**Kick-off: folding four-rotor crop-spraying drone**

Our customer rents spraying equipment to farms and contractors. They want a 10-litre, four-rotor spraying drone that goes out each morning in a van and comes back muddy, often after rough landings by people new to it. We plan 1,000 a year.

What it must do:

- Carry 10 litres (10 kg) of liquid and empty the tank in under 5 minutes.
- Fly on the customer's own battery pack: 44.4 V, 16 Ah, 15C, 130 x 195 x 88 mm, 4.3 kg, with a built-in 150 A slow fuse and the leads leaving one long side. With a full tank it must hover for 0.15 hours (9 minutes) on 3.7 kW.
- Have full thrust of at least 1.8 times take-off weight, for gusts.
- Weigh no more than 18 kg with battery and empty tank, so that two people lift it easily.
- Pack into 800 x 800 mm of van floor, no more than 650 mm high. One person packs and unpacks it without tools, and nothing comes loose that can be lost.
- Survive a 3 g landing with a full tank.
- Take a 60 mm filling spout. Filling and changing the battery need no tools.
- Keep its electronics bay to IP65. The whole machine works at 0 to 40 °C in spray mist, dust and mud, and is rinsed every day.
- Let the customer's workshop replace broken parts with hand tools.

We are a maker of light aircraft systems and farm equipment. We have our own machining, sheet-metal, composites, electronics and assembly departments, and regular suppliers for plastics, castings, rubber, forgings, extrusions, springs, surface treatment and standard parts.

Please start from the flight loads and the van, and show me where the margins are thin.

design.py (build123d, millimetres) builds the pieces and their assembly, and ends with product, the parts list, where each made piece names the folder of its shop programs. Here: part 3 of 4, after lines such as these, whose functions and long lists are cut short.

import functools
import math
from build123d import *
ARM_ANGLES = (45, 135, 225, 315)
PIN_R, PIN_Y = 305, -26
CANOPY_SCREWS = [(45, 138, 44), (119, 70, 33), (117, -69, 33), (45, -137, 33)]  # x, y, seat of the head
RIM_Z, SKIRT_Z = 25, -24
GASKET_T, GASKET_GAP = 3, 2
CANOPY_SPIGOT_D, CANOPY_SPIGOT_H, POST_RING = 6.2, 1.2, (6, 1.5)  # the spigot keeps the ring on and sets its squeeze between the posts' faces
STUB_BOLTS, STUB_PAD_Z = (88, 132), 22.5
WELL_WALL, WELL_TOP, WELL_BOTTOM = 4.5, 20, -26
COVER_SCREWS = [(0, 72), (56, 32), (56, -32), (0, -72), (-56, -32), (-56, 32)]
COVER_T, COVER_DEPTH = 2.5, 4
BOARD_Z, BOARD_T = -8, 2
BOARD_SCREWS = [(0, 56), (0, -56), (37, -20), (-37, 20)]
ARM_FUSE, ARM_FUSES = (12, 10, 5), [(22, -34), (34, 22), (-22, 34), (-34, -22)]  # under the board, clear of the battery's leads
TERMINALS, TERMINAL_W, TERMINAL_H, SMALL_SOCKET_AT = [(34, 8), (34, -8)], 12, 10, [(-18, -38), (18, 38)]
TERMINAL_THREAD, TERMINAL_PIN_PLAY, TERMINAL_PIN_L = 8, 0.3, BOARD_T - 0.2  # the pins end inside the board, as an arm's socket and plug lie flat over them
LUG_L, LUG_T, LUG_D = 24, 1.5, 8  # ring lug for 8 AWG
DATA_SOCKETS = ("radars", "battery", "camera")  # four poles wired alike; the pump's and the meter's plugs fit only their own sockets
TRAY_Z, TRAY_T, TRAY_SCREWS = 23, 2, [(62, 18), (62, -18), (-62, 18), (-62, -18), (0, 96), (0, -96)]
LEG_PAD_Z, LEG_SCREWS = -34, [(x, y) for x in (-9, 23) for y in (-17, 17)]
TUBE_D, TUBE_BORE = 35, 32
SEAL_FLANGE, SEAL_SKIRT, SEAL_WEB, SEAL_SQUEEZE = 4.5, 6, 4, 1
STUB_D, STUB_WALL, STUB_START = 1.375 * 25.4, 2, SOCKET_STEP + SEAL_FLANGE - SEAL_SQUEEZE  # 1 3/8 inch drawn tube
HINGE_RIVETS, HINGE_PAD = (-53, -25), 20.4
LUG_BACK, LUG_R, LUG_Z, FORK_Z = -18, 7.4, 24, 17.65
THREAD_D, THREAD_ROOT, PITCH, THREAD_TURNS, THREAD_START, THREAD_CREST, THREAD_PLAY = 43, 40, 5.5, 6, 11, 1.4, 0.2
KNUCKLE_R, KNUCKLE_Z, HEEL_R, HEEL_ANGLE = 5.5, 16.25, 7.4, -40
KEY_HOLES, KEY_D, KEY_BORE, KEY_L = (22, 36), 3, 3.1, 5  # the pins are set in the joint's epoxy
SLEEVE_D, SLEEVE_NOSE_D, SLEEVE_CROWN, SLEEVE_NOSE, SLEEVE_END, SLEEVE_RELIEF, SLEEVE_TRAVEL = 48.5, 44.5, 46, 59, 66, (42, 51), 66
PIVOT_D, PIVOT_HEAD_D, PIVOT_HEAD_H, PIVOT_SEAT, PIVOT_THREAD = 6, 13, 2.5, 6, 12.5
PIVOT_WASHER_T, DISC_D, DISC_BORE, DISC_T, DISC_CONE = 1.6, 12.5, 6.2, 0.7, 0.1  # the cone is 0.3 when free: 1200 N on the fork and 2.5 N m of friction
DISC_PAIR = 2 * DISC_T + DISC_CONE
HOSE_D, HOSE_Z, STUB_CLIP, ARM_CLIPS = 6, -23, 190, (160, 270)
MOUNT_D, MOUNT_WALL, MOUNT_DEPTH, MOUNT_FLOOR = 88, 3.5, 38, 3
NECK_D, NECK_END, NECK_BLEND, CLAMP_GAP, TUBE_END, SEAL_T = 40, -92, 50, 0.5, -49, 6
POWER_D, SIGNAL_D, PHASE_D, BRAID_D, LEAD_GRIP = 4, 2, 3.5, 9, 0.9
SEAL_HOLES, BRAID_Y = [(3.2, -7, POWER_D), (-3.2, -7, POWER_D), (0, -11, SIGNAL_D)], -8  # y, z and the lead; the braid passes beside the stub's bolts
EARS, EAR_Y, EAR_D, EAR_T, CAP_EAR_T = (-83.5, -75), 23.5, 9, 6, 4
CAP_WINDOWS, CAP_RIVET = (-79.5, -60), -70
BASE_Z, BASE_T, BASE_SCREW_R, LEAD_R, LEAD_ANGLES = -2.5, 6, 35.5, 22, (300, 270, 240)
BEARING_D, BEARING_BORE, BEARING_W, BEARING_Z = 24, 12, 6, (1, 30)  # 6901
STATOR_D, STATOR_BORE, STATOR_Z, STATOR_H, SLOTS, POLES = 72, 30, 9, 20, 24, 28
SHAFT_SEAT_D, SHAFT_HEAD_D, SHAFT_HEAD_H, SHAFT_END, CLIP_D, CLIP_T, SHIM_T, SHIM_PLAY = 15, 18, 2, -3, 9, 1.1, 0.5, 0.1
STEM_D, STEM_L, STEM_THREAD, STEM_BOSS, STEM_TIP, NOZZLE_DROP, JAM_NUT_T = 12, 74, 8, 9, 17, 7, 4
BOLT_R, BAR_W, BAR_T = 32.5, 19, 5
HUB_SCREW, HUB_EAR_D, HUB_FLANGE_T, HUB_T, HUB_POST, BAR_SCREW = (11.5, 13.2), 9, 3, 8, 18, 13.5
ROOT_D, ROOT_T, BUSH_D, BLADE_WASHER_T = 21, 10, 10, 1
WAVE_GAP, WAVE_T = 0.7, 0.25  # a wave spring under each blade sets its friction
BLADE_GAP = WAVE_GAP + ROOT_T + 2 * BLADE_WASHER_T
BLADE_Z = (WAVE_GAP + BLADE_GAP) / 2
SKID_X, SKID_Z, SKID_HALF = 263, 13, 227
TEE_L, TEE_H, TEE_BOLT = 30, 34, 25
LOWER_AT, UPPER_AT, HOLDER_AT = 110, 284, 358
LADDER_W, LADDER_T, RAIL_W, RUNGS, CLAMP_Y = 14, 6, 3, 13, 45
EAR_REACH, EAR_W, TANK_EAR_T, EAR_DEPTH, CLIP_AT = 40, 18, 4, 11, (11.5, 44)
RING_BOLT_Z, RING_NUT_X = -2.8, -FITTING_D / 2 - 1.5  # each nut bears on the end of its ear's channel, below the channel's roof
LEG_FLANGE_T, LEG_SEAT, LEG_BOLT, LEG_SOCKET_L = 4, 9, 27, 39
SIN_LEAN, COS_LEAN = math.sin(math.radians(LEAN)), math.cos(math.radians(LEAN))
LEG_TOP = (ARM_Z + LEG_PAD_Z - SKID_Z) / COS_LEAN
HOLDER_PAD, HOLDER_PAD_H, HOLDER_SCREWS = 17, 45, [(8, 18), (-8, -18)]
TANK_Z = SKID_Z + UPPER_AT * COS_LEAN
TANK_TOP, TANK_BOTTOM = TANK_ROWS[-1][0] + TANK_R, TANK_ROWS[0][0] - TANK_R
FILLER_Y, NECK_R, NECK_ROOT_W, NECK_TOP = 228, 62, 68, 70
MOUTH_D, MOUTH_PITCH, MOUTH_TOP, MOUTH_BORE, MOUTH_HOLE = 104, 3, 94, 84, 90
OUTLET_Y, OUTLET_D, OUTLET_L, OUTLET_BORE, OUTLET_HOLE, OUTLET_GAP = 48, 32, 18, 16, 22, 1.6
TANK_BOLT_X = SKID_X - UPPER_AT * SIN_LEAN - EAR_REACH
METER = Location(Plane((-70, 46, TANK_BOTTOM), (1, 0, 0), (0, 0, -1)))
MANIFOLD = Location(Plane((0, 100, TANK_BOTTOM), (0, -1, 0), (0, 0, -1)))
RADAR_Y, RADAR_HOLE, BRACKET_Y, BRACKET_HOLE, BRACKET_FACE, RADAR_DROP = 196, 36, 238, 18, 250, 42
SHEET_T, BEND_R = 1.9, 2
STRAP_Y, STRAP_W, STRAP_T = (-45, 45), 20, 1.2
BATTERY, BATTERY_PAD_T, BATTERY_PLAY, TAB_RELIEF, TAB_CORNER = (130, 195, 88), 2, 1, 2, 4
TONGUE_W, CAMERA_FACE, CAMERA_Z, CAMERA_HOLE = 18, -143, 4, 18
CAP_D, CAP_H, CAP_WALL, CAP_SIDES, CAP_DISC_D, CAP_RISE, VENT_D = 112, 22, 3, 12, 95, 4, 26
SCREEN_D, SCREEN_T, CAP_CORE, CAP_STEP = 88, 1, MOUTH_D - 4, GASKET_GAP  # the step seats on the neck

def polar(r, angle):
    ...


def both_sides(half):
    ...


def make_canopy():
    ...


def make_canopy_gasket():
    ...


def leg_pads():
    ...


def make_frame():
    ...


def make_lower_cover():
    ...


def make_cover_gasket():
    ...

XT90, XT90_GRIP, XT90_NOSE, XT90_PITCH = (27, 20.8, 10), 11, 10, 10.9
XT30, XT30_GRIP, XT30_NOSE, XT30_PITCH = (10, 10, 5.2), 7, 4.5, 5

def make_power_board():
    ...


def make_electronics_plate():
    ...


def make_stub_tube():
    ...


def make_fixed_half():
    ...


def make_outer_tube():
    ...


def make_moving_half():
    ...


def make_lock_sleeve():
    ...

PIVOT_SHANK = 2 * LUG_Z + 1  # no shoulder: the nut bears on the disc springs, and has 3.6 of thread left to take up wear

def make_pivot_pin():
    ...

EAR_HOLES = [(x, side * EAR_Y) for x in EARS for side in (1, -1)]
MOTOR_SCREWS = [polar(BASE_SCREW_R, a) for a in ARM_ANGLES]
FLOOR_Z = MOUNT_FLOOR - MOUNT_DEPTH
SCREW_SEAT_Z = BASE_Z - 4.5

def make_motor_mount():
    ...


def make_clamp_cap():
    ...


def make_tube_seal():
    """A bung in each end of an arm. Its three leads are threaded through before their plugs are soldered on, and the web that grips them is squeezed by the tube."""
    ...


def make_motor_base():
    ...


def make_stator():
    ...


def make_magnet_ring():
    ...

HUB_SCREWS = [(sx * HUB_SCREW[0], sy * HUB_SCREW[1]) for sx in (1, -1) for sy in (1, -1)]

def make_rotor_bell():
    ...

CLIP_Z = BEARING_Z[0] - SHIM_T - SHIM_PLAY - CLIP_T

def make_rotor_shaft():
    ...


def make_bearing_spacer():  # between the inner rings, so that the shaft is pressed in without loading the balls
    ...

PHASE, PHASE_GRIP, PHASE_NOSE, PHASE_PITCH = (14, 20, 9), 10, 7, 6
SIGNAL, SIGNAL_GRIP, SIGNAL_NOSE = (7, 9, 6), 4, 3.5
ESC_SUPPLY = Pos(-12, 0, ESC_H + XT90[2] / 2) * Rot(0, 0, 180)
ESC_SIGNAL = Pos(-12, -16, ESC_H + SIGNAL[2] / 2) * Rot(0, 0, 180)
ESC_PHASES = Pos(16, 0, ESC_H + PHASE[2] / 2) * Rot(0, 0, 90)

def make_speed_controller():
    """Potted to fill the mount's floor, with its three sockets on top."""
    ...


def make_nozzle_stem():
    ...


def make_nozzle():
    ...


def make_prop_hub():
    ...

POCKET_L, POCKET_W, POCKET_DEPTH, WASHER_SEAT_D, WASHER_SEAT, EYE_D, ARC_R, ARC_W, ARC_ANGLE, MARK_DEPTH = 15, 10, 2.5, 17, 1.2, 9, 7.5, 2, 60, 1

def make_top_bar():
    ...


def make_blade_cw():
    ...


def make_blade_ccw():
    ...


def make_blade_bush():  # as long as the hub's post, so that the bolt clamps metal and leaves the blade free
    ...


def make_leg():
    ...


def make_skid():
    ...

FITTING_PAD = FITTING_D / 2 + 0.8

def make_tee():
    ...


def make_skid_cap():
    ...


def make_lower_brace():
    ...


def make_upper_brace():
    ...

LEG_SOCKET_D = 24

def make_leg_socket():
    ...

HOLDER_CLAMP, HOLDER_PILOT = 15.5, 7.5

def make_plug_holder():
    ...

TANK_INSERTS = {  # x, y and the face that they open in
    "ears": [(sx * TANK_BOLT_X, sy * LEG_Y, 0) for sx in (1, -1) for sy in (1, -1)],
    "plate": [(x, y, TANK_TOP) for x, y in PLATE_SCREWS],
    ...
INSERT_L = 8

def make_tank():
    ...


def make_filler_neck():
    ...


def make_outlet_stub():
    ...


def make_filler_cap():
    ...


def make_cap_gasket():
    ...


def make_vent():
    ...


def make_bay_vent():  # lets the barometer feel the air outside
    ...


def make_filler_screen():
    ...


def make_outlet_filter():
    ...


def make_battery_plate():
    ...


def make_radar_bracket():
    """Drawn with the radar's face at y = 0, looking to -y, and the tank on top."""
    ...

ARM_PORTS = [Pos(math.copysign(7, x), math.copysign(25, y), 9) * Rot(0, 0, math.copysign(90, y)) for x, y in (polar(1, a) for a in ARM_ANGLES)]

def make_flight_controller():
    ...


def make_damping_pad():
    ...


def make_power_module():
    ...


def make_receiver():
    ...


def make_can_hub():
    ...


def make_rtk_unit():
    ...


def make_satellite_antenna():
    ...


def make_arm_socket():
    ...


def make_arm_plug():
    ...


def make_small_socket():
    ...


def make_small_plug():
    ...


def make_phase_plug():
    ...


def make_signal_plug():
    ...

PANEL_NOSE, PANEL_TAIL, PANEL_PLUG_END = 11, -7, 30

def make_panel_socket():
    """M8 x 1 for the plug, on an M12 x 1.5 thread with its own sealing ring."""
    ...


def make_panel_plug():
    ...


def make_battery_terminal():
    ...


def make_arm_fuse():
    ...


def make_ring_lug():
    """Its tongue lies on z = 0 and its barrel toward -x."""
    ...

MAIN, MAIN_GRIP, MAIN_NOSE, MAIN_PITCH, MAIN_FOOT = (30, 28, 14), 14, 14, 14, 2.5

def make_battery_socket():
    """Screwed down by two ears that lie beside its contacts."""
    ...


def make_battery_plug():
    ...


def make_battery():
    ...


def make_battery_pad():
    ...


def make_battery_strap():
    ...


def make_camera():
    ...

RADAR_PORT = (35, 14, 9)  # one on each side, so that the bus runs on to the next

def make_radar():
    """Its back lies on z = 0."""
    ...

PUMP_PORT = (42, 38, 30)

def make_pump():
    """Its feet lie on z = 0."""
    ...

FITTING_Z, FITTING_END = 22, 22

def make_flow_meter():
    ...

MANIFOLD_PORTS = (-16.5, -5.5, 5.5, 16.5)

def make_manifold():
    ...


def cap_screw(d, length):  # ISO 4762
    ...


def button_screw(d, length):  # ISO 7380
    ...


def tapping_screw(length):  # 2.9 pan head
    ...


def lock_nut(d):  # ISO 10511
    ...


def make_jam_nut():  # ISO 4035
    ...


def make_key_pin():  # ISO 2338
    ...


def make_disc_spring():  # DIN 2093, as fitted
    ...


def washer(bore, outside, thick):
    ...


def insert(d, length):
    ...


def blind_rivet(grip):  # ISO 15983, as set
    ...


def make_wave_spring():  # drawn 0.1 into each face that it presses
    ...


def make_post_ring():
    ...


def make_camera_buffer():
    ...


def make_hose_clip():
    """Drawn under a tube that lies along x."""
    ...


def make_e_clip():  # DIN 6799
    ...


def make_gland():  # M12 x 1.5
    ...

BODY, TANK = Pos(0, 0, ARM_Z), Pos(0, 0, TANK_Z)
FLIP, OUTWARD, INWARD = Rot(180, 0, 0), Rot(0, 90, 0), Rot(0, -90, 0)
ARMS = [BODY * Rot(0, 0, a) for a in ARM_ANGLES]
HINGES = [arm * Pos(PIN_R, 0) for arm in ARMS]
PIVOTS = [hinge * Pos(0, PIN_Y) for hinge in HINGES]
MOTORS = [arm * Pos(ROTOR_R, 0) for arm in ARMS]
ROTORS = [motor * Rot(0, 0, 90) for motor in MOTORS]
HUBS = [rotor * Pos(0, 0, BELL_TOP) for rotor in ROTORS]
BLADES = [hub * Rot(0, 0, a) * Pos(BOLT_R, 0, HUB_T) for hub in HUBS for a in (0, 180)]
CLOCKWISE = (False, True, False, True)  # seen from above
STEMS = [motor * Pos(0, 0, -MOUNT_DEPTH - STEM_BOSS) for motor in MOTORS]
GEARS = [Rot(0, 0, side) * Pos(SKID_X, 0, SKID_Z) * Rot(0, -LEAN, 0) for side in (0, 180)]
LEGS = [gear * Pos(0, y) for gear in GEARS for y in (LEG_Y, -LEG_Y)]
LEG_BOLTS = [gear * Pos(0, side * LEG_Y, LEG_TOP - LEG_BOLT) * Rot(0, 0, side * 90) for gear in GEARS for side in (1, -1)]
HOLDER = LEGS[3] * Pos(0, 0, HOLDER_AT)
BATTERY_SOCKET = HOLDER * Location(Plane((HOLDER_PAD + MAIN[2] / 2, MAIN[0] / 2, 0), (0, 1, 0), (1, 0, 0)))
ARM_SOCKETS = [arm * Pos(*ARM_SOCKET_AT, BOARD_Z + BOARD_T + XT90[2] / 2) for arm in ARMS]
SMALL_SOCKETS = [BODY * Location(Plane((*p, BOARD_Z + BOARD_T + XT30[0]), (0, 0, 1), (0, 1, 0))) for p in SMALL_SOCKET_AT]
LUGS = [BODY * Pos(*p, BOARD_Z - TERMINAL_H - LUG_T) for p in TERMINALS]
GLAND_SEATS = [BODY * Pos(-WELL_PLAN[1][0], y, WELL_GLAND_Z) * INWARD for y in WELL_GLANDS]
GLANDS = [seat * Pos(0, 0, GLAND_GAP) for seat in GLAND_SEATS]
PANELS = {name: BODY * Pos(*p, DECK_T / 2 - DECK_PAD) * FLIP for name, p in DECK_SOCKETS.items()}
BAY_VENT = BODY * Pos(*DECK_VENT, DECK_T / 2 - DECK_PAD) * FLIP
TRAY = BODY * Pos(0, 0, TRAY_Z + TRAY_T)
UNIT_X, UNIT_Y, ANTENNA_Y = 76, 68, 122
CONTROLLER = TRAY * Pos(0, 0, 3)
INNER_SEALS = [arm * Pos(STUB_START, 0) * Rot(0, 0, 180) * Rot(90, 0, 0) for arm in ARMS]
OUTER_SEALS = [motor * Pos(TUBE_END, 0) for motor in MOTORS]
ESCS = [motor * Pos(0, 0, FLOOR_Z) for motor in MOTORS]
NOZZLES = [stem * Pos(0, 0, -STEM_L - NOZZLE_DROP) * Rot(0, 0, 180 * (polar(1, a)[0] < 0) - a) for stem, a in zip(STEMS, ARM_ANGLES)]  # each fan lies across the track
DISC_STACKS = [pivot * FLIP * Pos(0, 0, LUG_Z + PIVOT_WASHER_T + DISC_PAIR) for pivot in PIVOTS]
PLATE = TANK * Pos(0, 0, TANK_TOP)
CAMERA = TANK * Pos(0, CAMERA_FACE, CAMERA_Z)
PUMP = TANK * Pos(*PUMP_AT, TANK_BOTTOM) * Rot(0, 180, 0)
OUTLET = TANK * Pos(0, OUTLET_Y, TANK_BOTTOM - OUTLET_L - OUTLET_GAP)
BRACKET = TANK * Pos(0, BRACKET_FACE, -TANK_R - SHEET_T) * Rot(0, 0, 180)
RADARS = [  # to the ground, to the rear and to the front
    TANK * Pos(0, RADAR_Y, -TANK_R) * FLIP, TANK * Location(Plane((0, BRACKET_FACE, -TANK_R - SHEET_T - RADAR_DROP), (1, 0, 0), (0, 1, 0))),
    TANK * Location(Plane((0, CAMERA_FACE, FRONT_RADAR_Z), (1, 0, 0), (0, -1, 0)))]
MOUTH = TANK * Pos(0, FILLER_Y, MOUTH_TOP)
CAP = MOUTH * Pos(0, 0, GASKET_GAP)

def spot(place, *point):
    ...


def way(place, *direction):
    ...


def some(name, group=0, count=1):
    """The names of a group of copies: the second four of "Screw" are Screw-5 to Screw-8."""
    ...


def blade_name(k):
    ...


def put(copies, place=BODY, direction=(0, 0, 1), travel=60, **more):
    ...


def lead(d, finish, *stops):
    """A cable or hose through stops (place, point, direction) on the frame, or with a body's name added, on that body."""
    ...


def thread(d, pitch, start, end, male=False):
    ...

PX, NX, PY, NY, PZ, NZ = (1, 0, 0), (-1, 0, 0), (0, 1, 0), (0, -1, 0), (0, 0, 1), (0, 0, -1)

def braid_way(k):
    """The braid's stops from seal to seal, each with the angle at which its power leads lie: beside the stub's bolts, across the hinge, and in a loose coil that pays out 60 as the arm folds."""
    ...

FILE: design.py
def arm_cables(k):
    arm, hinge, motor, outer = ARMS[k], HINGES[k], MOTORS[k], f"arm {k + 1}"
    sx, sy = (1 if v > 0 else -1 for v in polar(1, ARM_ANGLES[k]))
    braid = braid_way(k)

    def through_arm(inner_hole, outer_hole, across, beside):
        """One lead through a hole of each seal, and at its place in the braid between them."""
        inside = []
        for place, point, direction, body, angle in braid:
            out = Vector(0, *polar(1, angle))
            inside.append((place, Vector(point) + out * across + Vector(direction).normalized().cross(out) * beside, direction, body))
        web = (SEAL_WEB - SEAL_SKIRT, -SEAL_SKIRT)
        return [*((INNER_SEALS[k], (x, *inner_hole[:2]), NX) for x in web), *inside, *((OUTER_SEALS[k], (x, *outer_hole[:2]), PX, outer) for x in web[::-1])]

    power = [lead(POWER_D, colour, (ARM_SOCKETS[k], (XT90_GRIP, side * XT90_PITCH / 2, 0), PX), *through_arm(*SEAL_HOLES[:2][::side], side * POWER_D / 2, 0), (ESCS[k] * ESC_SUPPLY, (XT90_GRIP, side * XT90_PITCH / 2, 0), NX, outer))
             for side, colour in ((1, "red rubber"), (-1, "black rubber"))]
    signal = lead(SIGNAL_D, "white plastic", (CONTROLLER * ARM_PORTS[k], (SIGNAL_GRIP, 0, 0), PX), (TRAY, (sx * 8, sy * 38, 2), NZ), (arm, (38, sx * sy * 11 - 7, 10), (0.6, -0.7 * sx * sy - 0.3, -0.3)),
                  (arm, (58, -10.5, 7), (1, -0.25, -0.6)), *through_arm(SEAL_HOLES[2], SEAL_HOLES[2], 0, 2.3), (motor, (-38, -0.5, -13), (1, -0.2, -0.45), outer), (motor, (-30, -5.5, -18), (1, -1.2, -0.2), outer), (ESCS[k] * ESC_SIGNAL, (SIGNAL_GRIP, 0, 0), NX, outer))
    sleeve = lead(BRAID_D, "black fabric", *(stop[:4] for stop in braid))
    phases = [lead(PHASE_D, "black rubber", (ESCS[k] * ESC_PHASES, (PHASE_GRIP, (1 - n) * PHASE_PITCH, 0), PX, outer), (motor, (-1, 21.5 + 3.6 * n, -11), (-1, 0, 0.2), outer),
                   (motor, (-16.5 - 3.7 * n, 2, -7.5), NY, outer), (motor, (*polar(15.5 + 4 * n, a - 35), -8), (*polar(1, a + 50 + 7 * n), 0), outer),
                   *((motor, (*polar(LEAD_R, a), z), PZ, outer) for z in (BASE_Z + BASE_T, STATOR_Z - 3))) for n, a in enumerate(LEAD_ANGLES)]  # a loop long enough to plug in with the motor lifted
    corner = Location(Plane.XY)
    clip_x, clip_z = TANK_BOLT_X + EAR_REACH + CLIP_AT[0] * COS_LEAN, TANK_Z + CLIP_AT[0] * SIN_LEAN
    up_leg = (-sx * SIN_LEAN, 0, COS_LEAN)
    port = MANIFOLD_PORTS[(0, 3, 2, 1)[k]]
    hose = lead(HOSE_D, "clear", (TANK * MANIFOLD, (0, port, FITTING_Z + 14), PZ), (TANK, (sx * 48, 98 if sy > 0 else 78, TANK_BOTTOM - 62), (sx, 0 if sy > 0 else -0.6, 0)),
                (TANK, (sx * 118, 58 if sy > 0 else -14, -110), (sx * 0.7, -0.3 if sy > 0 else -0.6, 0.8)), (TANK, (sx * 165, sy * CLIP_AT[1], -24), (sx * 0.1, 0, 1)),
                (corner, (sx * (clip_x + 4 * SIN_LEAN), sy * CLIP_AT[1], clip_z - 4 * COS_LEAN), up_leg), (corner, (sx * (clip_x - 96 * SIN_LEAN), sy * CLIP_AT[1], clip_z + 96 * COS_LEAN), up_leg),
                (corner, (sx * 109, sy * 66, 410), (-sx * 0.1, sy * 0.8, 0.6)), *((arm, (STUB_CLIP + x, 0, HOSE_Z), PX) for x in (-8, 8)), (hinge, (-10, 0, -42), PX), (hinge, (110, 0, -31), (1, 0, 0.12), outer),
                *((hinge, (x, 0, HOSE_Z), PX, outer) for x in (ARM_CLIPS[0] - 8, ARM_CLIPS[1] + 8)), (motor, (-68, sx * sy * 6, -80), (0.25, sx * sy * 0.15, -1), outer),
                (motor, (-44, sx * sy * 20, -139), (1, sx * sy * 0.6, -1), outer), (NOZZLES[k], (-24, 0, -22), PX, outer))
    return [*power, signal, sleeve, *phases, hose]


def plug_end(name):
    """The end of a lead at its plug under the deck."""
    return PANELS[name], (0, 0, PANEL_PLUG_END), NZ


def socket_tail(name, x=0):
    """The start of a panel socket's tail in the bay."""
    return PANELS[name], (x, 0, PANEL_TAIL), NZ

def battery_cables():
    wires = []
    for side, colour, gland, lug in ((1, "red rubber", GLANDS[0], LUGS[0]), (-1, "black rubber", GLANDS[1], LUGS[1])):
        wires.append(lead(6, colour, (PLATE, (-BATTERY[0] / 2, 10 + side, 46 + side * 7), NX), (PLATE, (-122, 10 + side, 24 + side * 7), (-1, 0, -0.42)), (BATTERY_SOCKET, (MAIN_GRIP, side * MAIN_PITCH / 2, 0), NX)))
        wires.append(lead(6, colour, (BATTERY_SOCKET, (-21 + side * 4, MAIN[1] / 2, 0), PY), (BODY, (-119, 44 - side * 2, -78 - side * 5), (0.25, -1, 0.5)), (BODY, (-107 + side * 5, side * 10, -42), (0.4 - side * 0.25, -0.15, 1)),
                          (gland, (0, 0, 22), NZ), (gland, (0, 0, -8), NZ), (lug, (-LUG_L / 2, 0, LUG_D / 2), PX)))
    return [
        *wires,
        lead(2.5, "black rubber", (PLATE, (-BATTERY[0] / 2, 10, 46), NX), (PLATE, (-122, 10, 24), (-1, 0, -0.42)), (BATTERY_SOCKET, (MAIN_GRIP, 0, 0), NX)),
        lead(2.5, "black rubber", (BATTERY_SOCKET, (-11, MAIN[1] / 2, 0), PY), (BODY, (-124, 40, -98), (0.6, -0.8, 0.6)), (BODY, (-101, 26, -72), (0.2, -0.1, 1)), plug_end("battery"))]


def bay_cables():
    """Each link to the flight controller hangs in a slack S, so that its damping pad stays free."""
    pump_plug, logic_plug = ((place, (XT30_GRIP, 0, 0), PX) for place in SMALL_SOCKETS)
    return [
        lead(3, "red rubber", logic_plug, (TRAY, (*SMALL_SOCKET_AT[1], -4), PZ), (TRAY, (SMALL_SOCKET_AT[1][0], UNIT_Y - 19, 7), PY)),
        lead(3, "red rubber", pump_plug, (TRAY, (*SMALL_SOCKET_AT[0], -4), PZ), (TRAY, (-30, -39, 7), NX), (TRAY, (-84, -42, 6), NX), (TRAY, (-101.5, -27, -10), (0, 0.5, -1)), (PANELS["pump"], (-1.6, 0, PANEL_TAIL), PZ)),
        lead(2, "white plastic", socket_tail("pump", 1.6), (TRAY, (-96, -26, 4), (0.3, -0.25, 1)), (TRAY, (-78, -31, 15), PX), (CONTROLLER, (-56, -16, 11), (0.7, 1, -0.1)), (CONTROLLER, (-38, -5, 9), PX)),
        lead(2.5, "black rubber", socket_tail("meter"), (TRAY, (-34, -106, 3), (-0.25, 1, 0.7)), (TRAY, (-48, -36, 13), PY), (CONTROLLER, (-48, -23, 9.5), PY), (CONTROLLER, (-38, -12, 9), PX)),
        lead(2.5, "black rubber", socket_tail("battery"), (TRAY, (-96, 30, 0), (0.5, 0.7, 1)), (TRAY, (-70, 48, 6), (1, 0.7, 0)), (TRAY, (-28, UNIT_Y, 7), PX)),
        lead(3, "black rubber", socket_tail("radars"), (TRAY, (100, 23, -6), PZ), (TRAY, (UNIT_X + 12, 20, 6), NX)),
        lead(3, "black rubber", socket_tail("camera"), (TRAY, (14, -117, -5.5), PX), (TRAY, (44, -90, 3), (0, 1, 0.25)), (TRAY, (25, -UNIT_Y, 6.5), NX)),
        lead(3, "black rubber", (TRAY, (-19, UNIT_Y - 20, 7), NY), (CONTROLLER, (-15, 25, 9), NY)),
        lead(3, "black rubber", (TRAY, (28, UNIT_Y, 7), PX), (TRAY, (UNIT_X, 32, 6), NY)),
        lead(3, "black rubber", (TRAY, (17, 21 - UNIT_Y, 6.5), PY), (CONTROLLER, (20, -25, 9), PY)),
        lead(3, "black rubber", (CONTROLLER, (38, 1, 9), PX), (TRAY, (UNIT_X - 12, -6, 6), PX)),
        lead(3, "black rubber", (CONTROLLER, (-38, 9, 9), NX), (TRAY, (12 - UNIT_X, 1, 7), NX)),
        *(lead(2, "black rubber", (TRAY, (-UNIT_X, side * 25, 7), (0, side, 0)), (TRAY, (-70, side * 44, 11), (0.4, side, 0)), (TRAY, (-44, side * 104, 7), (0.5, side, -0.1)), (TRAY, (-17, side * ANTENNA_Y, 5), PX))
          for side in (1, -1))]


def tank_cables():
    """Every lead from the tank ends in a plug under the deck, and none crosses the battery's way out to the front."""
    right, left = RADAR_PORT, (-RADAR_PORT[0], *RADAR_PORT[1:])
    return [
        lead(3, "black rubber", (RADARS[2], right, PX), (TANK, (52, -146, -48), (0, 0.55, -1)), (TANK, (56, -112, -94), (0, 1, -1)), (TANK, (56, -84, -104), PY), (TANK, (56, 88, -104), PY),
             (TANK, (56, 118, -92), (0, 1, 1)), (TANK, (54, 166, -32), (0, 0.7, 1)), (RADARS[0], right, NX)),
        lead(3, "black rubber", (RADARS[0], left, NX), (TANK, (-52, 202, -24), (0, 1, -0.4)), (TANK, (-52, 242, -54), (0, 1, -0.9)), (RADARS[1], left, PX)),
        lead(3, "black rubber", (RADARS[1], right, PX), (TANK, (58, 252, -36), (0.25, -0.4, 1)), (TANK, (93, 190, 36), (0.6, -0.8, 0.6)), (TANK, (127, 150, 84), (0.6, -0.7, 0.6)), (TANK, (146, 106, 120), (0, -1, 0.6)),
             (TANK, (124, 52, 140), (-0.6, -0.8, 0.25)), plug_end("radars")),
        lead(3, "black rubber", (CAMERA, (-22, -5, 15), PZ), (TANK, (-44, -146, 50), (-1, 0.2, 0.35)), (TANK, (-79, -128, 74), (-0.2, 0.3, 1)), (TANK, (-80, -126, 144), PZ),
             (TANK, (-56, -126, 169), PX), (TANK, (-16, -122, 169), (1, 0.3, 0)), plug_end("camera")),
        lead(2.5, "black rubber", (TANK * METER, (-14, 0, 10), NX), (TANK, (-118, -10, -90), (-0.3, -1, 0.3)), (TANK, (-151, -88, -16), (0, -0.1, 1)), (TANK, (-138, -76, 60), (0.5, 0, 1)),
             (TANK, (-72, -116, 170), (1, -0.1, 0.15)), (TANK, (-43, -117, 171), PX), plug_end("meter")),
        lead(3.5, "black rubber", (PUMP, (-10, -47, PUMP_PORT[2]), NY), (TANK, (-12, -114, -131), NX), (TANK, (-100, -112, -100), (-1, 0.1, 0.8)), (TANK, (-146, -102, -10), (-0.1, 0.2, 1)),
             (TANK, (-139, -86, 44), (0.6, 0.3, 1)), (TANK, (-102, -71, 78), (0.7, 0.8, 0.6)), (TANK, (-94, -30, 130), (-0.1, 0.3, 1)), plug_end("pump")),
        lead(8, "clear", (OUTLET, (24, 0, -17), PX), (PUMP, (-PUMP_PORT[0] - 26, PUMP_PORT[1] + 25, PUMP_PORT[2] + 2), NY), (PUMP, (-PUMP_PORT[0], *PUMP_PORT[1:]), PX)),
        lead(8, "clear", (PUMP, PUMP_PORT, PX), (TANK * METER, (0, FITTING_END, FITTING_Z), NY)),
        lead(8, "clear", (TANK * METER, (0, -FITTING_END, FITTING_Z), NY), (TANK * MANIFOLD, (0, FITTING_END, FITTING_Z), NY))]


def moved(place, direction, travel):
    return [travel * v for v in way(place, *direction)]


def plugged(copy, socket, travel):
    """A plug comes down in front of its socket and is pushed in."""
    return {"put": [copy], "path": [moved(socket, PX, travel + 0.5), [0, 0, 50]]}


def gear_steps(k):
    gear = GEARS[k]
    holder = [put("Plug holder-1", gear, PZ, 140), put("Holder bolt-1", gear, PX), put("Clamp nut-5", gear, NX), put("Battery socket-1", gear, PX), put(some("Socket screw", 0, 2), gear, PX)] if k else []
    return {"group": f"gear {k + 1}", "steps": [
        {"put": some("Skid", k)}, put(f"Tee-{2 * k + 1}", gear, PY, 200), put(f"Tee-{2 * k + 2}", gear, NY, 200), put(some("Leg", k, 2), gear), put(some("Tee bolt", k, 4), gear, PX), put(some("Tee nut", k, 4), gear, NX, 20),
        put(f"Skid cap-{2 * k + 1}", gear, PY), put(f"Skid cap-{2 * k + 2}", gear, NY), put(some("Lower brace", k), gear, PZ, 390), put(some("Brace bolt", k, 2), gear, PX), put(some("Clamp nut", k, 2), gear, NX),
        put(some("Upper brace", k), gear, PZ, 220), put(some("Ring bolt", k, 2), gear, PX), put(some("Ring nut", k, 2), gear, NX, 20), *holder]}


def leg_steps(k):
    """A side of the landing gear slides up into its two sockets; two cross bolts hold it, and free it when the tank is to come out."""
    gear = GEARS[k]
    return [{"put": [f"@gear {k + 1}"], "path": [moved(gear, NZ, LEG_SOCKET_L), moved(gear, PX, 200)]},
            *(step for n, out, back in ((1, PY, NY), (2, NY, PY)) for step in (put(f"Leg bolt-{2 * k + n}", gear, out), put(f"Leg nut-{2 * k + n}", gear, back, 20)))]


def arm_steps(k):
    """An arm is built and wired on the bench: its loom is drawn in before the seals and the plugs go on, and its plugs pass through the frame's socket."""
    n, arm = k + 1, ARMS[k]
    return [
        {"group": f"outer arm {n}", "steps": [{"put": some("Outer tube", k)}, put(some("Moving half", k), arm, NX), put(some("Key pin", 2 * k, 2)), put(some("Key pin", 2 * k + 1, 2), BODY, NZ)]},
        {"group": f"bell {n}", "steps": [{"put": some("Rotor bell", k)}, put(some("Rotor shaft", k)), put(some("Magnet ring", k), BODY, NZ)]},
        {"group": f"motor {n}", "steps": [
            {"put": some("Motor base", k)}, put([f"Bearing outer-{2 * k + 1}", f"Bearing inner-{2 * k + 1}"], BODY, NZ), put(some("Bearing spacer", k)), put([f"Bearing outer-{2 * k + 2}", f"Bearing inner-{2 * k + 2}"]),
            put(some("Stator", k)), put(f"@bell {n}"), put(some("Shim", k), BODY, NZ), {"put": some("Circlip", k), "path": [moved(ROTORS[k], PX, 18), [0, 0, -20]]}]},
        {"group": f"pod {n}", "steps": [{"put": some("Motor mount", k)}, put(some("Speed controller", k))]},
        {"group": f"whole arm {n}", "steps": [
            {"put": some("Stub tube", k)}, put(some("Fixed half", k), arm, PX, 70),
            *(put(some(name, 2 * k + m, 2), arm, direction) for name, ways in (("Hinge rivet", (PZ, NZ)), ("Side rivet", (NY, PY))) for m, direction in enumerate(ways)),
            put(f"@outer arm {n}", arm, (0.3, -1, 0), 70), put(some("Hinge washer", k, 2), arm, (0.7, -1, 0), 30), put(some("Pivot pin", k), travel=80), put(some("Pivot washer", k), BODY, NZ),
            *(put(disc, BODY, NZ) for disc in some("Disc spring", k, 4)), put(some("Pivot nut", k), BODY, NZ),
            {"put": some("Lock sleeve", k), "path": [moved(arm, PX, SLEEVE_TRAVEL), moved(arm, PX, 300)], "lead": PITCH, "at": spot(HINGES[k], 0, 0, 0)},
            put(some("Tube seal", k), arm, PX), put(some("Tube seal", k + 4), arm, NX),
            put(f"@pod {n}", arm, PX, 70), put(some("Clamp cap", k)), put(some("Clamp screw", k, 4)), put(some("Tube rivet", k)),
            plugged(f"Arm plug-{k + 5}", ESCS[k] * ESC_SUPPLY, XT90_NOSE), plugged(f"Signal plug-{k + 5}", ESCS[k] * ESC_SIGNAL, SIGNAL_NOSE), plugged(f"Phase plug-{n}", ESCS[k] * ESC_PHASES, PHASE_NOSE),
            put(f"@motor {n}"), put(some("Motor screw", k, 4), BODY, NZ), put(some("Nozzle stem", k), BODY, NZ), put(some("Jam nut", k), BODY, NZ), put(some("Nozzle", k), BODY, NZ)]},
        put(f"@whole arm {n}", arm, PX, 120), put(some("Sealing washer", k, 2)), put(some("Stub bolt", k, 2), travel=70), put(some("Stub washer", k, 2), BODY, NZ), put(some("Stub nut", k, 2), BODY, NZ),
        plugged(f"Arm plug-{n}", ARM_SOCKETS[k], XT90_NOSE), put(some("Hose clip", k, 3), BODY, NZ, 20)]


def propeller_steps(k):
    return [put(some("Prop hub", k)), put(some("Hub washer", k, 4)), put(some("Hub screw", k, 4)), put(some("Blade bush", k, 2)), put(some("Wave spring", k, 2)), put([f"Blade washer-{4 * k + 1}", f"Blade washer-{4 * k + 3}"]),
            put([blade_name(2 * k), blade_name(2 * k + 1)]), put([f"Blade washer-{4 * k + 2}", f"Blade washer-{4 * k + 4}"]), put(some("Top bar", k)), put(some("Bar screw", k, 2)),
            put(some("Bolt washer", k, 2)), put(some("Blade bolt", k, 2))]


def made(folder, material, finish, *threads):
    return {"folder": folder, "material": material, "finish": finish, **({"threads": list(threads)} if threads else {})}


def bought(name, finish="stainless steel", grams=None, material=None, *threads):
    return {"bought": name, "finish": finish, **({"grams": grams} if grams else {}), **({"material": material} if material else {}), **({"threads": list(threads)} if threads else {})}


if __name__ == "__main__":
    frame, canopy, tank, stub_tube, fixed_half, moving_half, outer_tube = make_frame(), make_canopy(), make_tank(), make_stub_tube(), make_fixed_half(), make_moving_half(), make_outer_tube()
    lock_sleeve, pivot_pin, motor_mount, clamp_cap, tube_seal, motor_base = make_lock_sleeve(), make_pivot_pin(), make_motor_mount(), make_clamp_cap(), make_tube_seal(), make_motor_base()
    stator, magnet_ring, rotor_bell, rotor_shaft, e_clip, esc = make_stator(), make_magnet_ring(), make_rotor_bell(), make_rotor_shaft(), make_e_clip(), make_speed_controller()
    prop_hub, top_bar, blade_cw, blade_ccw, blade_bush, stem, nozzle = make_prop_hub(), make_top_bar(), make_blade_cw(), make_blade_ccw(), make_blade_bush(), make_nozzle_stem(), make_nozzle()
    leg, skid, tee, skid_cap, lower_brace, upper_brace, leg_socket = make_leg(), make_skid(), make_tee(), make_skid_cap(), make_lower_brace(), make_upper_brace(), make_leg_socket()
    arm_socket, arm_plug, small_socket, small_plug, terminal = make_arm_socket(), make_arm_plug(), make_small_socket(), make_small_plug(), make_battery_terminal()
    signal_plug, phase_plug, panel_socket, panel_plug, ring_lug, antenna = make_signal_plug(), make_phase_plug(), make_panel_socket(), make_panel_plug(), make_ring_lug(), make_satellite_antenna()
    key_pin, disc_spring, bearing_spacer, jam_nut, arm_fuse = make_key_pin(), make_disc_spring(), make_bearing_spacer(), make_jam_nut(), make_arm_fuse()
    gland, strap, radar, post_ring, hose_clip, wave_spring = make_gland(), make_battery_strap(), make_radar(), make_post_ring(), make_hose_clip(), make_wave_spring()
    cap_screw, button_screw, tapping_screw, lock_nut, washer, insert, blind_rivet = (functools.cache(f) for f in (cap_screw, button_screw, tapping_screw, lock_nut, washer, insert, blind_rivet))
    rear_screws, side_screws, front_screws = (both_sides(CANOPY_SCREWS[a:b]) for a, b in ((0, 1), (1, 3), (3, 4)))
    tank_inserts = [TANK * Pos(p) * Rot(180 * (name != "plate"), 0, 0) for name, spots in TANK_INSERTS.items() for p in spots]
    assembly = Compound(children=[
        BODY * frame,  # Frame-1
        BODY * canopy,  # Canopy-1
        BODY * Pos(0, 0, RIM_Z) * make_canopy_gasket(),  # Canopy gasket-1
        *[BODY * Pos(x, y, RIM_Z + CANOPY_SPIGOT_H / 2) * post_ring for x, y, _ in both_sides(CANOPY_SCREWS)],  # Post ring
        *[BODY * Pos(x, y, RIM_Z) * insert(3, 6) for x, y, _ in both_sides(CANOPY_SCREWS)],  # Canopy insert
        *[BODY * Pos(p) * cap_screw(3, 25) for p in rear_screws],  # Long canopy screw
        *[BODY * Pos(p) * cap_screw(3, 14) for p in side_screws],  # Canopy screw
        *[BODY * Pos(p) * cap_screw(3, 14) for p in front_screws],  # Sunk canopy screw
        BODY * Pos(0, 0, WELL_BOTTOM - GASKET_GAP) * make_lower_cover(),  # Lower cover-1
        BODY * Pos(0, 0, WELL_BOTTOM - GASKET_T) * make_cover_gasket(),  # Cover gasket-1
        *[BODY * Pos(*p, WELL_BOTTOM - GASKET_GAP - COVER_T) * FLIP * tapping_screw(13) for p in COVER_SCREWS],  # Cover screw
        *[place * gland for place in GLANDS],  # Cable gland
        *[place * FLIP * washer(12, 16, 2) for place in GLANDS],  # Gland ring
        *[PANELS[name] * panel_socket for name in DATA_SOCKETS],  # Panel socket
        *[PANELS[name] * panel_plug for name in DATA_SOCKETS],  # Panel plug
        PANELS["pump"] * panel_socket,  # Three-pole socket-1
        PANELS["pump"] * panel_plug,  # Three-pole plug-1
        PANELS["meter"] * panel_socket,  # Five-pole socket-1
        PANELS["meter"] * panel_plug,  # Five-pole plug-1
        BAY_VENT * make_bay_vent(),  # Bay vent-1
        BODY * Pos(0, 0, BOARD_Z) * make_power_board(),  # Power board-1
        *[BODY * Pos(*p, BOARD_Z + BOARD_T) * tapping_screw(9.5) for p in BOARD_SCREWS],  # Board screw
        *[place * arm_socket for place in ARM_SOCKETS],  # Arm socket
        *[place * arm_plug for place in ARM_SOCKETS],  # Arm plug
        *[place * ESC_SUPPLY * arm_plug for place in ESCS],  # Arm plug
        *[CONTROLLER * port * signal_plug for port in ARM_PORTS],  # Signal plug
        *[place * ESC_SIGNAL * signal_plug for place in ESCS],  # Signal plug
        *[place * ESC_PHASES * phase_plug for place in ESCS],  # Phase plug
        *[place * small_socket for place in SMALL_SOCKETS],  # Small socket
        *[place * small_plug for place in SMALL_SOCKETS],  # Small plug
        *[BODY * Pos(*p, BOARD_Z) * terminal for p in TERMINALS],  # Battery terminal
        *[BODY * Pos(*p, BOARD_Z) * arm_fuse for p in ARM_FUSES],  # Arm fuse
        *[place * ring_lug for place in LUGS],  # Ring lug
        *[place * FLIP * cap_screw(5, 8) for place in LUGS],  # Lug screw
        BODY * Pos(0, 0, TRAY_Z) * make_electronics_plate(),  # Electronics plate-1
        *[TRAY * Pos(p) * tapping_screw(9.5) for p in TRAY_SCREWS],  # Tray screw
        TRAY * make_damping_pad(),  # Damping pad-1
        CONTROLLER * make_flight_controller(),  # Flight controller-1
        TRAY * Pos(0, UNIT_Y) * make_power_module(),  # Power module-1
        TRAY * Pos(0, -UNIT_Y) * make_receiver(),  # Receiver-1
        TRAY * Pos(UNIT_X, 0) * make_can_hub(),  # CAN hub-1
        TRAY * Pos(-UNIT_X, 0) * make_rtk_unit(),  # RTK unit-1
        *[TRAY * Pos(0, y) * antenna for y in (ANTENNA_Y, -ANTENNA_Y)],  # Satellite antenna
        *[arm * stub_tube for arm in ARMS],  # Stub tube
        *[arm * Pos(r, 0, STUB_PAD_Z) * washer(4.3, 9, 0.8) for arm in ARMS for r in STUB_BOLTS],  # Sealing washer
        *[arm * Pos(r, 0, STUB_PAD_Z + 0.8) * cap_screw(4, 55) for arm in ARMS for r in STUB_BOLTS],  # Stub bolt
        *[arm * Pos(r, 0, -STUB_PAD_Z) * FLIP * washer(4.3, 9, 0.8) for arm in ARMS for r in STUB_BOLTS],  # Stub washer
        *[arm * Pos(r, 0, -STUB_PAD_Z - 0.8) * FLIP * lock_nut(4) for arm in ARMS for r in STUB_BOLTS],  # Stub nut
        *[hinge * fixed_half for hinge in HINGES],  # Fixed half
        *[hinge * Rot(a, 0, 0) * Pos(x, 0, HINGE_PAD) * blind_rivet(HINGE_PAD - STUB_D / 2 + STUB_WALL) for hinge in HINGES for a in (0, 180) for x in HINGE_RIVETS],  # Hinge rivet
        *[hinge * Rot(a, 0, 0) * Pos(x, 0, HINGE_PAD) * blind_rivet(HINGE_PAD - STUB_D / 2 + STUB_WALL) for hinge in HINGES for a in (90, 270) for x in HINGE_RIVETS],  # Side rivet
        *[hinge * moving_half for hinge in HINGES],  # Moving half
        *[hinge * outer_tube for hinge in HINGES],  # Outer tube
        *[hinge * Rot(a, 0, 0) * Pos(x, 0, TUBE_D / 2 - KEY_L - 0.1) * key_pin for hinge in HINGES for a in (0, 180) for x in KEY_HOLES],  # Key pin
        *[pivot * Rot(a, 0, 0) * Pos(0, 0, KNUCKLE_Z) * washer(6.4, 12, 1.6) for pivot in PIVOTS for a in (0, 180)],  # Hinge washer
        *[pivot * Pos(0, 0, LUG_Z) * pivot_pin for pivot in PIVOTS],  # Pivot pin
        *[pivot * FLIP * Pos(0, 0, LUG_Z) * washer(6.4, 12, PIVOT_WASHER_T) for pivot in PIVOTS],  # Pivot washer
        *[stack * Rot(a, 0, 0) * Pos(0, 0, z) * disc_spring for stack in DISC_STACKS for a, z in ((180, DISC_T), (180, 0), (0, 0), (0, DISC_T))],  # Disc spring
        *[stack * Pos(0, 0, DISC_PAIR) * lock_nut(6) for stack in DISC_STACKS],  # Pivot nut
        *[hinge * lock_sleeve for hinge in HINGES],  # Lock sleeve
        *[place * tube_seal for place in OUTER_SEALS + INNER_SEALS],  # Tube seal
        *[arm * Pos(r, 0) * hose_clip for arm in ARMS for r in (STUB_CLIP, *(PIN_R + x for x in ARM_CLIPS))],  # Hose clip
        *[motor * motor_mount for motor in MOTORS],  # Motor mount
        *[motor * clamp_cap for motor in MOTORS],  # Clamp cap
        *[motor * Pos(*p, CLAMP_GAP + CAP_EAR_T) * cap_screw(3, 10) for motor in MOTORS for p in EAR_HOLES],  # Clamp screw
        *[motor * Pos(CAP_RIVET, 0, NECK_D / 2) * blind_rivet((NECK_D - TUBE_BORE) / 2) for motor in MOTORS],  # Tube rivet
        *[place * esc for place in ESCS],  # Speed controller
        *[motor * motor_base for motor in MOTORS],  # Motor base
        *[motor * Pos(*p, SCREW_SEAT_Z) * FLIP * cap_screw(4, 10) for motor in MOTORS for p in MOTOR_SCREWS],  # Motor screw
        *[motor * stator for motor in MOTORS],  # Stator
        *[motor * Pos(0, 0, z) * washer(16.3, BEARING_D, BEARING_W) for motor in MOTORS for z in BEARING_Z],  # Bearing outer
        *[rotor * Pos(0, 0, z) * washer(BEARING_BORE, 15.8, BEARING_W) for rotor in ROTORS for z in BEARING_Z],  # Bearing inner
        *[rotor * Pos(0, 0, BEARING_Z[0] + BEARING_W) * bearing_spacer for rotor in ROTORS],  # Bearing spacer
        *[rotor * rotor_shaft for rotor in ROTORS],  # Rotor shaft
        *[rotor * Pos(0, 0, BEARING_Z[0] - SHIM_T) * washer(12.1, 15.5, SHIM_T) for rotor in ROTORS],  # Shim
        *[rotor * Pos(0, 0, CLIP_Z) * e_clip for rotor in ROTORS],  # Circlip
        *[rotor * rotor_bell for rotor in ROTORS],  # Rotor bell
        *[rotor * magnet_ring for rotor in ROTORS],  # Magnet ring
        *[hub * prop_hub for hub in HUBS],  # Prop hub
        *[hub * Pos(*p, HUB_FLANGE_T) * washer(3.2, 7, 0.5) for hub in HUBS for p in HUB_SCREWS],  # Hub washer
        *[hub * Pos(*p, HUB_FLANGE_T + 0.5) * cap_screw(3, 8) for hub in HUBS for p in HUB_SCREWS],  # Hub screw
        *[hub * Pos(0, 0, HUB_T + BLADE_GAP) * top_bar for hub in HUBS],  # Top bar
        *[hub * Pos(x, 0, HUB_T + BLADE_GAP + BAR_T - POCKET_DEPTH) * button_screw(3, 8) for hub in HUBS for x in (BAR_SCREW, -BAR_SCREW)],  # Bar screw
        *[root * blade_bush for root in BLADES],  # Blade bush
        *[root * wave_spring for root in BLADES],  # Wave spring
        *[root * Pos(0, 0, z) * washer(BUSH_D + 0.2, 18, BLADE_WASHER_T) for root in BLADES for z in (WAVE_GAP, BLADE_GAP - BLADE_WASHER_T)],  # Blade washer
        *[root * Pos(0, 0, BLADE_Z) * blade_cw for k, root in enumerate(BLADES) if CLOCKWISE[k // 2]],  # Blade CW
        *[root * Pos(0, 0, BLADE_Z) * blade_ccw for k, root in enumerate(BLADES) if not CLOCKWISE[k // 2]],  # Blade CCW
        *[root * Pos(0, 0, BLADE_GAP + BAR_T - WASHER_SEAT) * washer(5.3, 15, WASHER_SEAT) for root in BLADES],  # Bolt washer
        *[root * Pos(0, 0, BLADE_GAP + BAR_T) * cap_screw(5, 25) for root in BLADES],  # Blade bolt
        *[place * stem for place in STEMS],  # Nozzle stem
        *[place * jam_nut for place in NOZZLES],  # Jam nut
        *[place * nozzle for place in NOZZLES],  # Nozzle
        *[gear * skid for gear in GEARS],  # Skid
        *[gear * Pos(0, side * SKID_HALF) * Rot(side * 90, 0, 0) * skid_cap for gear in GEARS for side in (1, -1)],  # Skid cap
        *[place * tee for place in LEGS],  # Tee
        *[place * Pos(FITTING_PAD, 0, z) * OUTWARD * button_screw(3, 30) for place in LEGS for z in (0, TEE_BOLT)],  # Tee bolt
        *[place * Pos(-FITTING_PAD, 0, z) * INWARD * lock_nut(3) for place in LEGS for z in (0, TEE_BOLT)],  # Tee nut
        *[place * leg for place in LEGS],  # Leg
        *[gear * Pos(0, 0, LOWER_AT) * lower_brace for gear in GEARS],  # Lower brace
        *[gear * Pos(LADDER_W / 2 + 0.2, y, LOWER_AT) * OUTWARD * button_screw(3, 20) for gear in GEARS for y in (CLAMP_Y, -CLAMP_Y)],  # Brace bolt
        *[gear * Pos(-LADDER_W / 2 - 0.2, y, LOWER_AT) * INWARD * lock_nut(3) for gear in GEARS for y in (CLAMP_Y, -CLAMP_Y)],  # Clamp nut
        *[gear * Pos(0, 0, UPPER_AT) * upper_brace for gear in GEARS],  # Upper brace
        *[place * Pos(FITTING_PAD, 0, UPPER_AT + RING_BOLT_Z) * OUTWARD * button_screw(3, 30) for place in LEGS],  # Ring bolt
        *[place * Pos(RING_NUT_X, 0, UPPER_AT + RING_BOLT_Z) * INWARD * lock_nut(3) for place in LEGS],  # Ring nut
        *[place * Pos(0, 0, LEG_TOP) * leg_socket for place in LEGS],  # Leg socket
        *[place * Pos(LEG_SOCKET_D / 2 - 0.15, 0) * OUTWARD * cap_screw(4, 30) for place in LEG_BOLTS],  # Leg bolt
        *[place * Pos(0.15 - LEG_SOCKET_D / 2, 0) * INWARD * lock_nut(4) for place in LEG_BOLTS],  # Leg nut
        *[BODY * Pos(*p, LEG_PAD_Z) * FLIP * insert(4, 8) for p in leg_pads()],  # Leg insert
        *[BODY * Pos(*p, LEG_PAD_Z - LEG_FLANGE_T) * FLIP * cap_screw(4, 12) for p in leg_pads()],  # Leg screw
        HOLDER * make_plug_holder(),  # Plug holder-1
        HOLDER * Pos(5, -HOLDER_CLAMP) * OUTWARD * button_screw(3, 16),  # Holder bolt-1
        HOLDER * Pos(-5, -HOLDER_CLAMP) * INWARD * lock_nut(3),  # Clamp nut-5
        BATTERY_SOCKET * make_battery_socket(),  # Battery socket-1
        *[HOLDER * Pos(HOLDER_PAD + MAIN_FOOT, y, z) * OUTWARD * tapping_screw(9.5) for y, z in HOLDER_SCREWS],  # Socket screw
        BATTERY_SOCKET * make_battery_plug(),  # Battery plug-1
        TANK * tank,  # Tank-1
        TANK * Pos(0, FILLER_Y, NECK_TOP) * make_filler_neck(),  # Filler neck-1
        TANK * Pos(0, OUTLET_Y, TANK_BOTTOM) * FLIP * make_outlet_stub(),  # Outlet stub-1
        *[place * insert(5, INSERT_L) for place in tank_inserts[:4]],  # Ear insert
        *[place * insert(4, INSERT_L) for place in tank_inserts[4:]],  # Tank insert
        *[place * Pos(0, 0, TANK_EAR_T) * washer(5.3, 10, 1) for place in tank_inserts[:4]],  # Tank washer
        *[place * Pos(0, 0, TANK_EAR_T + 1) * button_screw(5, 12) for place in tank_inserts[:4]],  # Tank bolt
        *[place * Pos(0, 0, SHEET_T) * washer(4.3, 12, 1.6) for place in tank_inserts[4:8] + tank_inserts[18:]],  # Plate washer

        *[place * Pos(0, 0, SHEET_T + 1.6) * button_screw(4, 10) for place in tank_inserts[4:8] + tank_inserts[18:]],  # Plate screw
        *[place * Pos(0, 0, 4) * button_screw(4, 10) for place in tank_inserts[8:16]],  # Fitting screw
        *[place * Pos(0, 0, 3) * button_screw(4, 10) for place in tank_inserts[16:18]],  # Fitting screw
        MOUTH * Pos(0, 0, -SCREEN_T) * make_filler_screen(),  # Filler screen-1
        CAP * Pos(0, 0, -GASKET_T) * make_cap_gasket(),  # Cap gasket-1
        CAP * make_filler_cap(),  # Filler cap-1
        CAP * Pos(0, 0, CAP_WALL + CAP_RISE - 1) * make_vent(),  # Vent-1
        OUTLET * washer(15, 24, 2),  # Outlet gasket-1
        OUTLET * make_outlet_filter(),  # Outlet filter-1
        PUMP * make_pump(),  # Pump-1
        TANK * METER * make_flow_meter(),  # Flow meter-1
        TANK * MANIFOLD * make_manifold(),  # Manifold-1
        BRACKET * make_radar_bracket(),  # Radar bracket-1
        *[place * radar for place in RADARS],  # Radar
        *[RADARS[1] * Pos(x, 0, 3) * button_screw(4, 12) for x in (RADAR_HOLE, -RADAR_HOLE)],  # Radar screw
        *[RADARS[2] * Pos(x, 0, -SHEET_T) * FLIP * button_screw(4, 12) for x in (RADAR_HOLE, -RADAR_HOLE)],  # Radar screw
        *[RADARS[1] * Pos(x, 0, -SHEET_T) * FLIP * lock_nut(4) for x in (RADAR_HOLE, -RADAR_HOLE)],  # Radar nut
        *[RADARS[2] * Pos(x, 0, 3) * lock_nut(4) for x in (RADAR_HOLE, -RADAR_HOLE)],  # Radar nut
        PLATE * make_battery_plate(),  # Battery plate-1
        CAMERA * make_camera(),  # Camera-1
        *[CAMERA * Pos(x, SHEET_T) * Rot(-90, 0, 0) * button_screw(3, 8) for x in (CAMERA_HOLE, -CAMERA_HOLE)],  # Camera screw
        CAMERA * Pos(0, SHEET_T) * Rot(90, 0, 0) * make_camera_buffer(),  # Camera buffer-1
        PLATE * Pos(0, 0, SHEET_T) * make_battery_pad(),  # Battery pad-1
        PLATE * Pos(0, 0, SHEET_T + BATTERY_PAD_T) * make_battery(),  # Battery-1
        *[PLATE * Pos(0, y) * strap for y in STRAP_Y],  # Battery strap
    ])

    NYLON, BLACK, WHITE, BLACK_STEEL = "PA6-GF30", "#2e2e30 plastic", "#e6e6e6 plastic", "blackened steel"
    DARK, MID_GREY, GREY, GREY_PAINT = "#38383a anodised aluminium", "#4a4a4c anodised aluminium", "#8f9092 anodised aluminium", "#8f9092 paint"
    ALUMINIUM, STRONG_ALUMINIUM, DIE_CAST, SHEET = "aluminium 6061-T6", "aluminium 7075-T6", "aluminium A380", "aluminium 5052-H32"
    FOUR, EIGHT = range(4), range(8)
    LOCKED = "with locking patch"
    MOTOR = "frameless outrunner motor 7220, 24 slots and 28 poles, 12S 125 rpm/V 90 A"
    BEARING = "BEARING 6901-2RS C3"  # both rings are pressed, which takes up the normal clearance
    MAIN_PLUG = "anti-spark connector with 8 mm contacts and four signal pins, 150 A, 320 A for seconds"
    CODINGS = {"Panel": "four poles, 60 V 4 A", "Three-pole": "three poles, 60 V 4 A", "Five-pole": "five poles, B-coded, 30 V 3 A"}  # IEC 61076-2-104
    product = {
        "name": "Folding four-rotor spraying drone",
        "yearly": 1000,
        "balances": True,
        "pieces": {
            "Frame": made("frame", NYLON, BLACK, *(thread(12, 1.5, spot(BODY.inverse() * place, 0, 0, 0), spot(BODY.inverse() * place, 0, 0, -4.2)) for place in (*GLAND_SEATS, *PANELS.values(), BAY_VENT))),
            "Canopy": made("canopy", "ASA", "#1f62f0 plastic"),
            "Canopy gasket": made("canopy_gasket", "foam", "black foam"),
            "Lower cover": made("lower_cover", NYLON, BLACK),
            "Cover gasket": made("cover_gasket", "foam", "black foam"),
            "Power board": made("power_board", "FR4", "green"),
            "Electronics plate": made("electronics_plate", "phenolic laminate", BLACK),
            "Damping pad": made("damping_pad", "foam", "black foam"),
            "Battery pad": made("battery_pad", "foam", "black foam"),
            "Stub tube": made("stub_tube", ALUMINIUM, DARK),
            "Fixed half": made("fixed_half", NYLON, BLACK),
            "Moving half": made("moving_half", NYLON, BLACK),
            "Lock sleeve": made("lock_sleeve", NYLON, BLACK),
            "Pivot pin": made("pivot_pin", "brass C360", "brass", thread(PIVOT_D, 1, (0, 0, -PIVOT_SHANK - PIVOT_THREAD), (0, 0, -PIVOT_SHANK), True)),
            "Tube seal": made("tube_seal", "rubber EPDM", "black rubber"),
            "Motor mount": made("motor_mount", DIE_CAST, GREY_PAINT, thread(STEM_THREAD, 1.25, (0, 0, -MOUNT_DEPTH - STEM_BOSS), (0, 0, FLOOR_Z))),
            "Clamp cap": made("clamp_cap", DIE_CAST, GREY_PAINT),
            "Motor base": made("motor_base", ALUMINIUM, GREY),
            "Rotor bell": made("rotor_bell", ALUMINIUM, GREY),
            "Rotor shaft": made("rotor_shaft", "stainless steel 303", "stainless steel"),
            "Bearing spacer": made("bearing_spacer", ALUMINIUM, "aluminium"),
            "Prop hub": made("prop_hub", STRONG_ALUMINIUM, GREY),
            "Top bar": made("top_bar", STRONG_ALUMINIUM, GREY),
            "Blade bush": made("blade_bush", "stainless steel 303", "stainless steel"),
            "Blade CW": made("blade_cw", NYLON, "#3c3c3c plastic"),
            "Blade CCW": made("blade_ccw", NYLON, "#3c3c3c plastic"),
            "Nozzle stem": made("nozzle_stem", ALUMINIUM, DARK, thread(STEM_THREAD, 1.25, (0, 0, 11), (0, 0, 2), True), thread(STEM_THREAD, 1.25, (0, 0, -STEM_L - STEM_TIP), (0, 0, -STEM_L - 2), True)),
            "Skid": made("skid", ALUMINIUM, MID_GREY),
            "Leg": made("leg", ALUMINIUM, MID_GREY),
            "Skid cap": made("skid_cap", "rubber EPDM", "#3c3c3c rubber"),
            "Tee": made("tee", NYLON, BLACK),
            "Lower brace": made("lower_brace", NYLON, BLACK),
            "Upper brace": made("upper_brace", NYLON, BLACK),
            "Leg socket": made("leg_socket", NYLON, BLACK),
            "Plug holder": made("plug_holder", NYLON, BLACK),
            "Tank": made("tank", "HDPE", WHITE),
            "Filler cap": made("filler_cap", "PP", BLACK, thread(MOUTH_D, MOUTH_PITCH, (0, 0, CAP_WALL - CAP_H), (0, 0, -CAP_STEP)), thread(12, 1.5, (0, 0, CAP_WALL + CAP_RISE - 1), (0, 0, -1))),
            "Cap gasket": made("cap_gasket", "foam", "black foam"),  # closed-cell EPDM, like the other gaskets
            "Battery plate": made("battery_plate", SHEET, DARK),
            "Radar bracket": made("radar_bracket", SHEET, DARK),
            "Outer tube": bought("roll-wrapped carbon fibre tube 35 x 32, cut to 338 and drilled", "#58585a plastic", 83, "carbon fibre"),
            "Stator": bought(MOTOR, "copper", 345, "electrical steel M270-35A"),
            "Magnet ring": bought(MOTOR, "steel", 135, "mild steel S235"),
            "Speed controller": bought("potted field-oriented speed controller with lamp, 12S 80 A, 100 A for seconds", "black plastic", 124),
            "Bearing outer": bought(BEARING),  # rubber-sealed on both sides; the seals are left out
            "Bearing inner": bought(BEARING),
            "Shim": bought("shim washer 12 x 15.5 x 0.5", material="stainless steel 304"),
            "Circlip": bought("DIN6799 9"),
            "Blade washer": bought("acetal thrust washer 10.2 x 18 x 1", "black plastic", material="acetal (POM)"),
            "Wave spring": {**bought("wave spring 10.4 x 17.6 x 0.25, 1.1 high when free, 55 N at 0.7", material="stainless spring steel 301"), "flexible": True},
            "Disc spring": {**bought("disc spring DIN 2093 A 12.5, 12.5 x 6.2 x 0.7, 1 high when free", material="stainless steel 304"), "flexible": True},
            "Bolt washer": bought("large washer ISO 7093 M5", material="stainless steel 304"),
            "Plate washer": bought("heavy washer DIN 7349 M4", material="stainless steel 304"),
            "Gland ring": bought("flat gasket 12 x 16 x 2", "black rubber", material="rubber EPDM"),
            "Hinge washer": bought("NYLON M6", "black plastic"),
            "Sealing washer": bought("NYLON M4", "white plastic"),
            "Post ring": bought("ORING 6x1.5", "black rubber", material="rubber EPDM"),
            "Outlet gasket": bought("flat gasket 15 x 24 x 2", "black rubber", material="rubber EPDM"),
            "Camera buffer": bought("FOOT 20x6", "black rubber"),
            "Hose clip": bought("self-adhesive saddle clip for 6 mm hose", "black plastic", 1, "PA6"),
            "Bay vent": bought("membrane vent M12 x 1.5, IP67", "black plastic", 2, "PA6", thread(12, 1.5, (0, 0, -7), (0, 0, 0), True)),
            "Nozzle": bought("fan nozzle 110-015 with drip stop and 6 mm push fitting", "black plastic", 22, "acetal (POM)", thread(STEM_THREAD, 1.25, (0, 0, 0), (0, 0, -13))),
            "Pump": bought("brushless diaphragm pump with controller, 48 V 60 W, 5 L/min", "black plastic", 390),
            "Flow meter": bought("turbine flow meter 5 V with 8 mm push fittings", "black plastic", 35, "acetal (POM)"),
            "Manifold": bought("push-fit manifold, 8 mm to 4 x 6 mm", "black plastic", 25, "acetal (POM)"),
            "Outlet filter": bought("tank outlet filter M32 x 2 with 8 mm push elbow", "black plastic", 20, "PP", thread(OUTLET_D, 2, (0, 0, 13), (0, 0, 0))),
            "Filler neck": bought("spin-weld tank neck 104 x 3", WHITE, 30, "HDPE", thread(MOUTH_D, MOUTH_PITCH, (0, 0, MOUTH_TOP - NECK_TOP), (0, 0, 2), True)),
            "Outlet stub": bought("spin-weld tank outlet M32 x 2", WHITE, 10, "HDPE", thread(OUTLET_D, 2, (0, 0, OUTLET_L), (0, 0, 2), True)),
            "Filler screen": bought("tank filler strainer 83 x 60", "white plastic", 18, "PP"),
            "Vent": bought("tank breather valve M12 x 1.5", "#5c5c5e plastic", 3, "PP", thread(12, 1.5, (0, 0, -7), (0, 0, 0), True)),
            "Radar": bought("24 GHz radar module, CAN, 12 V 2 W", "black plastic", 85),
            "Camera": bought("120 degree camera with two lamps, 12 V 3 W", "#5a5a5c plastic", 60, None, *(thread(3, 0.5, (x, 0, 0), (x, -7, 0)) for x in (CAMERA_HOLE, -CAMERA_HOLE))),
            "Battery": bought("lithium polymer battery 12S 44.4 V 16 Ah 15C in a hard case, with 150 A slow fuse, protection board, thermistor and current sensor on CAN", "#33363b plastic", 4300),
            "Battery strap": {**bought("hook-and-loop cinch strap 20 x 600 with buckle", "black fabric", 12, "fabric"), "flexible": True},
            "Battery socket": bought(f"{MAIN_PLUG}: panel socket", "#3a3a38 plastic", 28),
            "Battery plug": bought(f"{MAIN_PLUG}: lead plug", "#e8b84a plastic", 24),
            "Battery terminal": bought(f"board terminal M5 with 16 reflow pins {TERMINAL_PIN_L} long, 160 A, 320 A for seconds", "brass", 10, "brass C260",
                                       thread(5, 0.8, (0, 0, -TERMINAL_H), (0, 0, TERMINAL_THREAD - TERMINAL_H))),
            "Arm fuse": bought("quick-acting board fuse 80 A, 60 V DC", "white plastic", 2),
            "Ring lug": bought("tinned copper ring lug M5 for 8 AWG", "steel", 5, "copper C110"),
            "Arm socket": bought("XT90PW board socket, 45 A, 90 A for seconds", "yellow plastic", 9),
            "Arm plug": bought("XT90 lead plug, 45 A, 90 A for seconds", "yellow plastic", 7),
            "Phase plug": bought("three-pole motor lead plug, 45 A, 90 A for seconds", "yellow plastic", 6),
            "Signal plug": bought("four-pole latching signal lead plug", "white plastic", 0.4),
            **{f"{name} socket": bought(f"panel socket M8, {poles}, IP67, with tails and sealing ring", "steel", 8, None,
                                        thread(12, 1.5, (0, 0, PANEL_TAIL), (0, 0, 0), True), thread(8, 1, (0, 0, PANEL_NOSE), (0, 0, 3), True)) for name, poles in CODINGS.items()},
            **{f"{name} plug": bought(f"lead plug M8, {poles}, IP67", "black plastic", 5, None, thread(8, 1, (0, 0, 4), (0, 0, PANEL_NOSE))) for name, poles in CODINGS.items()},
            "Small socket": bought("XT30 board socket 15 A", "yellow plastic", 1),
            "Small plug": bought("XT30 lead plug 15 A", "yellow plastic", 1),
            "Flight controller": bought("flight controller with gyros and barometer, 5 V 3 W", "black plastic", 87),
